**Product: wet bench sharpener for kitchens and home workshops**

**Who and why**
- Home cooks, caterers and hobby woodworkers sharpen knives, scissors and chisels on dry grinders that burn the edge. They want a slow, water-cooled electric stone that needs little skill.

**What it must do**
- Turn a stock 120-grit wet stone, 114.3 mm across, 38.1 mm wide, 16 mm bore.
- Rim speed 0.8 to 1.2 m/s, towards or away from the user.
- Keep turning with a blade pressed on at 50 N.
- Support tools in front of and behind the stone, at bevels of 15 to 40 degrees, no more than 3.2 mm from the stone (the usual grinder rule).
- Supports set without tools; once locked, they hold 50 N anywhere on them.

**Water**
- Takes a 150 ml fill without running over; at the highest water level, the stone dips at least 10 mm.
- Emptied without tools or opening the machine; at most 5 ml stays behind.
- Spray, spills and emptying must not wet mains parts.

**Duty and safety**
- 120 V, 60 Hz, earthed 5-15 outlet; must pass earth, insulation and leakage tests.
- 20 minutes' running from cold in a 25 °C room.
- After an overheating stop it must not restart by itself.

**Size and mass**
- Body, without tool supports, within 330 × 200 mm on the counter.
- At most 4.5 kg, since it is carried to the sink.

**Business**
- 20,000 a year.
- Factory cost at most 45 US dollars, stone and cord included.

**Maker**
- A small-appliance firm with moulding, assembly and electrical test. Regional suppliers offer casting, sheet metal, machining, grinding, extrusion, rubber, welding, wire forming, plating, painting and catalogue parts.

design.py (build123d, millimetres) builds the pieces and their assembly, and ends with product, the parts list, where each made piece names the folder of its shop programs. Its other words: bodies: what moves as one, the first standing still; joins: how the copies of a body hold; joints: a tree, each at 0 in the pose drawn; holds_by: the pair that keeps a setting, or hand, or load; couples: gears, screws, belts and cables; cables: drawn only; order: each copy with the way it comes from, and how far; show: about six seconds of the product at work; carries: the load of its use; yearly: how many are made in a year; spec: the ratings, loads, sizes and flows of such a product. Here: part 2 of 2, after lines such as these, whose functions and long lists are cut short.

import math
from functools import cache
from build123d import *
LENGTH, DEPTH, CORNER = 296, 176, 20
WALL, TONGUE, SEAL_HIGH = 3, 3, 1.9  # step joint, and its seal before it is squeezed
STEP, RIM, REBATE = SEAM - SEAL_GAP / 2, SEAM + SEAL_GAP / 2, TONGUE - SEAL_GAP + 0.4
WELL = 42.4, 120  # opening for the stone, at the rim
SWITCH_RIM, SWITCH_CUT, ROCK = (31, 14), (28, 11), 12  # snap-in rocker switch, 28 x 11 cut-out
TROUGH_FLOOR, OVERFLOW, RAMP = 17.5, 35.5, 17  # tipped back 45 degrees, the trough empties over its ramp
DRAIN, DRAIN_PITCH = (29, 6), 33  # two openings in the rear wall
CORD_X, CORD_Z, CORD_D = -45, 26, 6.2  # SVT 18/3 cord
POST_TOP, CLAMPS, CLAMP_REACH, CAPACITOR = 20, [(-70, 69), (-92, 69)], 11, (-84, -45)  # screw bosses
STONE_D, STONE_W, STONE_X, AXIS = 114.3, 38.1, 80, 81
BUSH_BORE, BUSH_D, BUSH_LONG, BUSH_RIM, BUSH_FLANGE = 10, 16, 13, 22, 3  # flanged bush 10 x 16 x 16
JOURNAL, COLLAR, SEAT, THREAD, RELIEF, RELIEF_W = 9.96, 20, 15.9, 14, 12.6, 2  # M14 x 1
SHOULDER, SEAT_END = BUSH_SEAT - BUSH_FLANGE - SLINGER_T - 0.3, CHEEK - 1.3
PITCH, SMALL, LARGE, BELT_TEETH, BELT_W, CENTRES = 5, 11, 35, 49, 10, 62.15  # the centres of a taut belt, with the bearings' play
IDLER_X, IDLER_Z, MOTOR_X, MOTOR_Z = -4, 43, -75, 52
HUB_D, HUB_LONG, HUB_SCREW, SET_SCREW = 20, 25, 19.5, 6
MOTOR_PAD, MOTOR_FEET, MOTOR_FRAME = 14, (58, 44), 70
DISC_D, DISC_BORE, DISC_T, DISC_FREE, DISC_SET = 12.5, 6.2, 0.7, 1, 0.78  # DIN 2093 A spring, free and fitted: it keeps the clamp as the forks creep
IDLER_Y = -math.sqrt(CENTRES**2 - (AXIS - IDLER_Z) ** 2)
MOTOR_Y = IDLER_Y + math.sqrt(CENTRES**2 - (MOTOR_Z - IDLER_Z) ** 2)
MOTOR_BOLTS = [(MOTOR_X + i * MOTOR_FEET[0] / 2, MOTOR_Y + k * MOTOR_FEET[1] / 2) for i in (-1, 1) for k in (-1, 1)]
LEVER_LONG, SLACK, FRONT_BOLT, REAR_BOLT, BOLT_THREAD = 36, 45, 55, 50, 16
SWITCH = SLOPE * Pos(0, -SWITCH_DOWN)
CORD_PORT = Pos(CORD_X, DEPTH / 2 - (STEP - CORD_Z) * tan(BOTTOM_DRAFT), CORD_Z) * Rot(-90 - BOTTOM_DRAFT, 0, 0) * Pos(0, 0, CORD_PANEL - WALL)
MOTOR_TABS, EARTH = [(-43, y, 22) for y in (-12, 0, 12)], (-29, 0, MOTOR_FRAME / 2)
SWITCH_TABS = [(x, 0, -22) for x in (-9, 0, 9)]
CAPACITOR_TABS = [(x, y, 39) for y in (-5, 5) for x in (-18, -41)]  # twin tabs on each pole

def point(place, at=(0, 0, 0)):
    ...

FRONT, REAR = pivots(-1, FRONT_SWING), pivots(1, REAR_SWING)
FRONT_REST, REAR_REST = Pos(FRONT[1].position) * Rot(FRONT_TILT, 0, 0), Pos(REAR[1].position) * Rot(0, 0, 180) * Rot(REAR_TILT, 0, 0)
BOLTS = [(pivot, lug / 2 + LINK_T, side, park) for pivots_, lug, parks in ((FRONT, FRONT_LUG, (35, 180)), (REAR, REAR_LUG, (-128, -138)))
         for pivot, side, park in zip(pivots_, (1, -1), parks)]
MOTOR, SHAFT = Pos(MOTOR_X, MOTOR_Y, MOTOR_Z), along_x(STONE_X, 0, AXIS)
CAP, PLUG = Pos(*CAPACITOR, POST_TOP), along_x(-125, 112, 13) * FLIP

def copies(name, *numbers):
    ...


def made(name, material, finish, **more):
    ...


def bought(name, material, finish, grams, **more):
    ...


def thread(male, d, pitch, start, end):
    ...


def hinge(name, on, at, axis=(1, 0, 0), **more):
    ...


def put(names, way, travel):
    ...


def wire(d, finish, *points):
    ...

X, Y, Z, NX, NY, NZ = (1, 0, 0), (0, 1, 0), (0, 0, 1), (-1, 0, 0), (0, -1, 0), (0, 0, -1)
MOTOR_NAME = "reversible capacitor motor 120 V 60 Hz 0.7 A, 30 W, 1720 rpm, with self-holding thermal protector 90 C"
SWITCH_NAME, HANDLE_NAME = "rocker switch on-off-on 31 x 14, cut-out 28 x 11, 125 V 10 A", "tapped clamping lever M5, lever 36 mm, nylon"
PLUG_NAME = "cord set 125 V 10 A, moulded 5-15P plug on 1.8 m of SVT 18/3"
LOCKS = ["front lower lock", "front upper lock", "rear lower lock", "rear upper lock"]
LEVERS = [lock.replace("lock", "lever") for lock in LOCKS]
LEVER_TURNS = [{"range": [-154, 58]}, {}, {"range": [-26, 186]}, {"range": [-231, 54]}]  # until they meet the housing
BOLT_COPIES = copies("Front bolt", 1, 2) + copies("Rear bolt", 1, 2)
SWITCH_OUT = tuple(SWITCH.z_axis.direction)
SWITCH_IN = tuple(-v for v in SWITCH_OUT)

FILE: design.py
WINDINGS = "red plastic", "blue plastic"
CORD_RUN = CLAMPS[0][1] - CLAMP_REACH, POST_TOP + 4.2
CORD_END = (-104, *CORD_RUN), NX

TO_SWITCH, TO_MOTOR, TO_CAPACITOR = [[point(place, at) for at in tabs] for place, tabs in (
    (SWITCH * Pos(0, 0, -4), SWITCH_TABS), (MOTOR * Pos(-5, 0), MOTOR_TABS), (CAP * Pos(0, 0, 4), CAPACITOR_TABS))]


def rest_steps(name, n, place):
    """The lower bolt, with one link on it, is laid in the lug and slid home; the rest follows on the upper bolt."""
    def lock(k, *path):
        return [put([f"Handle washer-{k}"], (math.copysign(1, path[0][0]), 0, 0), 15), {"put": [f"Handle insert-{k}", f"Handle lever-{k}"], "path": list(path)}]
    lower, upper = 2 * n - 1, 2 * n
    return [{"group": name, "steps": [{"put": [BOLT_COPIES[lower - 1]]}, put([f"Neck washer-{lower}"], X, 60), put([f"Link-{lower}"], X, 60)]},
            {"put": ["@" + name], "path": [(-39.5, 0, 0), (0, 0, 70)]},
            put([f"Link-{upper}"], X, 15), *lock(lower, (15, 0, 0)), put([f"Spacer-{n}"], Z, 60), put([f"{name}-1"], place.z_axis.direction, 60),
            put([f"Neck washer-{upper}"], X, 15), put([BOLT_COPIES[upper - 1]], X, 60), *lock(upper, (-9, 0, 0), (0, 80 * (2 * n - 3), -25))]


product = {
    "name": "Wet utility sharpener",
    "yearly": 20000,
    "pieces": {
        **made("Bottom housing", "ABS V0", "#1c1c1e plastic"),
        **made("Top housing", "ABS V0", "#1c1c1e plastic"),
        **made("Joint seal", "silicone", "#b01822 rubber"),
        **made("Bulkhead seal", "foam", "black rubber"),
        **made("Foot", "rubber EPDM", "black rubber"),
        **made("Motor pulley", "acetal (POM)", "white plastic"),
        **made("Idler pulley", "acetal (POM)", "white plastic"),
        **made("Wheel pulley", "acetal (POM)", "white plastic"),
        **made("Pulley hub", "free-cutting steel 11SMnPb30", "zinc steel", threads=[thread(False, 4, 0.7, (0, BUSH_BORE / 2, HUB_SCREW), (0, HUB_D / 2, HUB_SCREW))]),
        **made("Idler sleeve", "stainless steel 303", "stainless steel"),
        **made("Wheel shaft", "stainless steel 303", "stainless steel", threads=[thread(True, THREAD, 1, (0, 0, SEAT_END + RELIEF_W), (0, 0, SHOULDER))]),
        **made("Flange", "stainless steel 304", "stainless steel"),
        **made("Slinger", "PET", "white plastic"),
        **made("Bearing strap", "steel DC01", "zinc steel"),
        **made("Front rest", "aluminium A380", "aluminium"),
        **made("Rear rest", "steel DC01", "#2a2a2c paint"),
        **made("Link", "steel DC01", "zinc steel"),
        **made("Spacer", "aluminium 6063-T6", "#38383a anodised"),
        "Stone": bought("wet grinding wheel 114.3 x 38.1 x 16, 120 grit", "vitrified aluminium oxide", "#6f7264 stone", 850),
        "Blotter": bought("waterproof wheel blotter 41 x 16 x 0.5", "PET", "white plastic", 0.7),
        "Motor": bought(MOTOR_NAME, "steel, copper and aluminium", "zinc steel", 1400, threads=[thread(False, 4, 0.7, EARTH, (*EARTH[:2], EARTH[2] - 9))] + [
            thread(False, 4, 0.7, *[(x - MOTOR_X, y - MOTOR_Y, MOTOR_PAD - MOTOR_Z + deep) for deep in (0, 11)]) for x, y in MOTOR_BOLTS]),
        "Motor shaft": bought(MOTOR_NAME, "steel", "steel", 40),
        "Belt": bought("timing belt T5, 10 wide, endless, 245 long, 49 teeth", "rubber", "black rubber", 6, flexible=True),
        "Bush": bought("flanged sintered bush 10 x 16 x 16, flange 22 x 3", "sintered bronze, oil-soaked", "bronze", 17),
        "Switch": bought(SWITCH_NAME, "pa66", "black plastic", 5),
        "Rocker": bought(SWITCH_NAME, "pa66", "#d8321e plastic", 1.5),
        "Capacitor": bought("fan run capacitor 8 uF 250 V, 47 x 35 x 23, twin 4.8 tabs on each pole", "abs filled with film and resin", "black plastic", 49),
        "Cord clamp": bought("nylon cable clamp for 6 mm cord", "pa66", "black plastic", 0.7),
        "Strain relief": bought("strain relief bushing, hole 12 x 10.8, round cord 6.2, panel 0.8 to 2.4", "pa6", "black plastic", 1.5),
        "Earth ring": bought("bare crimp ring terminal M4, 0.5-1.5 mm2", "copper, tinned", "tin", 0.6),
        "Earth lock washer": bought("serrated lock washer DIN 6798 A, M4", "spring steel", "zinc steel", 0.2),
        "Plug": bought(PLUG_NAME, "pvc", "black", 20),
        "Plug pins": bought(PLUG_NAME, "brass", "brass", 7),
        **{name: bought(f"carriage bolt M5 x {long}, DIN 603, class 4.6, zinc plated", "zinc steel", "zinc steel", 9, threads=[thread(True, 5, 0.8, (0, 0, -long), (0, 0, BOLT_THREAD - long))])
           for name, long in (("Front bolt", FRONT_BOLT), ("Rear bolt", REAR_BOLT))},
        "Handle insert": bought(HANDLE_NAME, "mild steel", "blackened steel", 8, threads=[thread(False, 5, 0.8, (0, 0, 0), (0, 0, 12))]),
        "Handle lever": bought(HANDLE_NAME, "pa6", "#26262a plastic", 5),
        "Motor lock washer": bought("spring lock washer M4, DIN 127 B, 4.1 x 7.6 x 0.9", "zinc steel", "zinc steel", 0.2),
        "Idler washer": bought("large washer ISO7093 M6, 18 x 1.6, zinc steel", "mild steel", "zinc steel", 2.8),
        "Idler disc spring": bought(f"disc spring DIN 2093 A, 12.5 x 6.2 x 0.7, {DISC_FREE} high when free, 660 N", "spring steel 51CrV4", "phosphated, dark grey", 0.5),
        "Wheel nut": {"bought": "ISO4035 M14x1", "material": "stainless steel 316", "finish": "stainless steel"},
        **{name: {"bought": size} for name, size in {
            "Housing screw": "TAPPING 4.2x16", "Strap screw": "TAPPING 4.2x13", "Fitting screw": "TAPPING 4.2x13", "Motor bolt": "ISO4017 M4x12",
            "Motor washer": "ISO7089 M5", "Handle washer": "ISO7089 M5", "Cross pin": "ISO2338 3x22", "Idler screw": "ISO4017 M6x50",
            "Neck washer": "ISO7089 M8", "Idler nut": "ISO7040 M6", "Earth screw": "ISO7045 M4x8",
            "Set screw": "ISO4026 M4x6"}.items()},  # the set screw has a thread-lock patch, the housing screws have pinned six-lobe heads (T20)
    },
    "bodies": {
        "frame": ["Bottom housing-1"],
        "motor": ["Motor shaft-1", "Motor pulley-1", "Cross pin-1"],
        "idler": ["Idler pulley-1"],
        "wheel": ["Wheel shaft-1", "Wheel pulley-1", "Pulley hub-1", "Set screw-1", "Stone-1", "Wheel nut-1", *copies("Blotter", 1, 2), *copies("Flange", 1, 2), *copies("Slinger", 1, 2)],
        "rocker": ["Rocker-1"],
        "front swing": ["Link-1", "Link-2", "Spacer-1", *BOLT_COPIES[:2], *copies("Handle washer", 1, 2), *copies("Neck washer", 1, 2)],
        "rear swing": ["Link-3", "Link-4", "Spacer-2", *BOLT_COPIES[2:], *copies("Handle washer", 3, 4), *copies("Neck washer", 3, 4)],
        "front tilt": ["Front rest-1"],
        "rear tilt": ["Rear rest-1"],
        **{lock: [f"Handle insert-{n}"] for n, lock in enumerate(LOCKS, 1)},
        **{lever: [f"Handle lever-{n}"] for n, lever in enumerate(LEVERS, 1)},
    },
    "joins": [["Wheel pulley-1", "Pulley hub-1", "overmould"], ["Cross pin-1", "Motor shaft-1", "press"],
              ["Switch-1", "Top housing-1", "snap"], ["Strain relief-1", "Bottom housing-1", "snap"],
              *[[f"Bearing strap-{n}", f"Bush-{n}", "clamp"] for n in (1, 2)],
              *[[name, "Wheel shaft-1", "press"] for name in copies("Slinger", 1, 2)],
              *[[name, "Top housing-1", "glue"] for name in copies("Bulkhead seal", 1, 2, 3, 4)],
              *[[name, "Bottom housing-1", "press"] for name in copies("Foot", 1, 2, 3, 4)]],

    "joints": [
        hinge("motor", "frame", point(MOTOR)),
        hinge("idler", "frame", (IDLER_X, IDLER_Y, IDLER_Z)),
        hinge("wheel", "frame", point(SHAFT)),
        hinge("rocker", "frame", point(SWITCH), tuple(SWITCH.y_axis.direction), range=[-ROCK, ROCK], holds_by=["Rocker-1", "Switch-1"]),
        hinge("front swing", "frame", point(FRONT[0]), NX, range=[-78, 78], holds_by=["Link-2", "Top housing-1"],
              after={LOCKS[0]: SLACK, LOCKS[1]: SLACK, LEVERS[0]: -100, LEVERS[1]: 135, "front tilt": 67}),
        hinge("front tilt", "front swing", point(FRONT[1]), X, range=[-64, 124], after={LOCKS[1]: SLACK}, holds_by=["Link-1", "Front rest-1"]),
        hinge("rear swing", "frame", point(REAR[0]), X, range=[-137, 25], holds_by=["Link-4", "Top housing-1"],
              after={LOCKS[2]: SLACK, LOCKS[3]: SLACK, LEVERS[2]: 85, LEVERS[3]: -180, "rear tilt": -45}),
        hinge("rear tilt", "rear swing", point(REAR[1]), NX, range=[-123, 107], after={LOCKS[3]: SLACK}, holds_by=["Link-3", "Rear rest-1"]),
        *[{"name": lock, "type": "screw", "on": lock.split()[0] + " swing", "moves": lock, "at": point(pivot), "axis": [side, 0, 0], "pitch": 0.8, "range": [0, SLACK],
           "holds_by": [f"Handle insert-{k + 1}", BOLT_COPIES[k]]} for k, (lock, (pivot, _, side, _)) in enumerate(zip(LOCKS, BOLTS))],
        *[hinge(LEVERS[k], LOCKS[k], point(pivot), (side, 0, 0), holds_by=[f"Handle lever-{k + 1}", f"Handle insert-{k + 1}"], **LEVER_TURNS[k])
          for k, (pivot, _, side, _) in enumerate(BOLTS)],  # a lever swings only once it is pulled out of its teeth
    ],
    "couples": [{"follows": "idler", "drive": "motor", "between": ["Idler pulley-1", "Motor pulley-1"], "belt": "Belt-1", "ratio": SMALL / LARGE},
                {"follows": "wheel", "drive": "idler", "between": ["Wheel pulley-1", "Idler pulley-1"], "belt": "Belt-2", "ratio": SMALL / LARGE}],
    "cables": [
        wire(CORD_D, "black rubber", (point(PLUG, (0, 0, 46)), NX), ((-208, 120, 5), (-0.7, 0.6, 0.3)), ((-221, 156, 27), (0.2, 0.8, 0.5)), ((-176, 178, 45), X),
             ((-97, 177, 45), X), ((-50, 135, 32), (0.3, -1, -0.25)), (point(CORD_PORT, (0, 0, 7)), NY), (point(CORD_PORT, (0, 0, -10)), NY), ((-63, *CORD_RUN), NX), CORD_END),
        wire(2, "black rubber", CORD_END, ((-139, 30, 26), NY), ((-128, -27, 34), (1, -0.2, 0.2)), ((-84, -30, 44), X), (TO_SWITCH[1], SWITCH_OUT)),  # live
        wire(2, "white plastic", CORD_END, ((-133, 38, 55), Z), (TO_MOTOR[2], X)),  # neutral
        wire(2, "green plastic", CORD_END, ((-122, 48, 58), Z), ((-130, 24, 84), NY), (point(MOTOR * Pos(EARTH), (-14, 0, 1.7)), X)),  # earth
        *[wire(2, colour, (TO_SWITCH[2 * k], SWITCH_IN), ((-86 + 8 * k, -35 + 4 * k, 62 - 8 * k), (-1, 0, 0.6)), ((-95 - 15 * k, -40 + 2 * k, 80 + 4 * k), (-1, -0.6, 0.2)), (TO_CAPACITOR[k], NZ)) for k, colour in enumerate(WINDINGS)],
        *[wire(2, colour, (TO_CAPACITOR[k + 2], Z), ((-122 - 12 * k, -22 + 6 * k, 78), (k - 1, 1, 0)), ((-133 - 5 * k, -6 + 10 * k, 76), Y), (TO_MOTOR[k], X)) for k, colour in enumerate(WINDINGS)],
    ],
    "order": [
        {"put": ["Bottom housing-1"]},
        {"group": "motor", "steps": [{"put": ["Motor-1", "Motor shaft-1"]}, put(["Motor pulley-1"], X, 30), put(["Cross pin-1"], Z, 40),
                                     *[put([name], Z, 15) for name in ("Earth ring-1", "Earth lock washer-1", "Earth screw-1")]]},
        {"group": "wheel", "steps": [{"put": ["Wheel shaft-1"]}, *[put([name], X, 80) for name in ("Flange-1", "Blotter-1", "Stone-1", "Blotter-2", "Flange-2", "Wheel nut-1", "Slinger-2", "Bush-2")],
                                     put(["Slinger-1"], NX, 60), put(["Bush-1"], NX, 60),
                                     {"group": "pulley", "steps": [{"put": ["Pulley hub-1"]}, put(["Wheel pulley-1"], NX, 20)]},  # one piece from the mould
                                     put(["@pulley"], NX, 30), put(["Set screw-1"], Z, 30)]},
        # The drive is belted up on the bench, where every pulley's end is free, and lowered in as one
        {"group": "drive", "steps": [{"put": ["Idler screw-1"]}, *[put([name], X, 55) for name in ("Idler washer-1", "Idler washer-2", "Idler sleeve-1", "Idler pulley-1")],
                                     put(["Belt-1"], NX, 30), put(["Belt-2"], X, 35), put(["Idler washer-3"], X, 20), put(["@motor"], NX, 40), put(["@wheel"], X, 40)]},
        put(["@drive"], Z, 100), put(copies("Bearing strap", 1, 2), Z, 60), put(copies("Strap screw", 1, 2, 3, 4), Z, 60),
        # The second belt is tightened first, at the idler's nut; then the first belt, at the motor's bolts
        *[{"put": [name], "path": [(13, 0, 0), (0, 0, 60)]} for name in ("Idler washer-4", "Idler disc spring-1", "Idler nut-1")],
        *[put(copies(name, 1, 2, 3, 4), NZ, 25) for name in ("Motor washer", "Motor lock washer", "Motor bolt")],
        put(["Plug-1", "Plug pins-1"], Z, 40), put(["Strain relief-1"], CORD_PORT.z_axis.direction, 15), put(["Capacitor-1", "Cord clamp-1", "Cord clamp-2"], Z, 80), put(copies("Fitting screw", 1, 2, 3), Z, 80),
        put(["Joint seal-1"], Z, 100),
        {"group": "top", "steps": [{"put": ["Top housing-1"]}, put(copies("Bulkhead seal", 1, 2, 3, 4), NZ, 60)]},
        put(["@top"], Z, 100), put(["Switch-1", "Rocker-1"], SWITCH_OUT, 30),  # the switch is wired through its cut-out
        put(copies("Housing screw", 1, 2, 3, 4, 5, 6), NZ, 60), put(copies("Foot", 1, 2, 3, 4), NZ, 12),
        *rest_steps("Front rest", 1, FRONT_REST), *rest_steps("Rear rest", 2, REAR_REST),
    ],
    "show": [{"move": {LOCKS[0]: SLACK, LOCKS[1]: SLACK}, "seconds": 0.5}, {"move": {"front swing": 75, "front tilt": 67}, "seconds": 1.2},
             {"move": {LOCKS[0]: 0, LOCKS[1]: 0}, "seconds": 0.5}, {"move": {"rocker": ROCK}, "seconds": 0.3}, {"move": {"motor": 5400}, "seconds": 1.8, "steady": True},
             {"move": {"rocker": 0}, "seconds": 0.3}, {"move": {"rocker": -ROCK}, "seconds": 0.3}, {"move": {"motor": 0}, "seconds": 1.8, "steady": True}],
    "carries": [{"on": ["Front rest-1"], "newtons": 50}],
    "spec": {"volts": 120, "watts": 80, "rpm": 1720, "grams": 3500,
             "work": [{"drive": "motor", "by": "motor", "out": "wheel", "travel": 360 * (SMALL / LARGE) ** 2, "newtons": 1200, "rated": 167}],
             "loads": [{"joint": "wheel", "newton_metres": 1.7}, {"on": "Stone-1", "newtons": 50, "way": [0, 0, -1], "at": [STONE_X, 0, AXIS + STONE_D / 2]}],
             "flows": [{"of": "water", "bar": 0, "in": [STONE_X, 1.2 - WELL[1] / 2, RIM + 10], "out": [STONE_X + DRAIN_PITCH / 2, DEPTH / 2 - WALL / 2, OVERFLOW + DRAIN[1] / 2], "bore": 2}]},
}
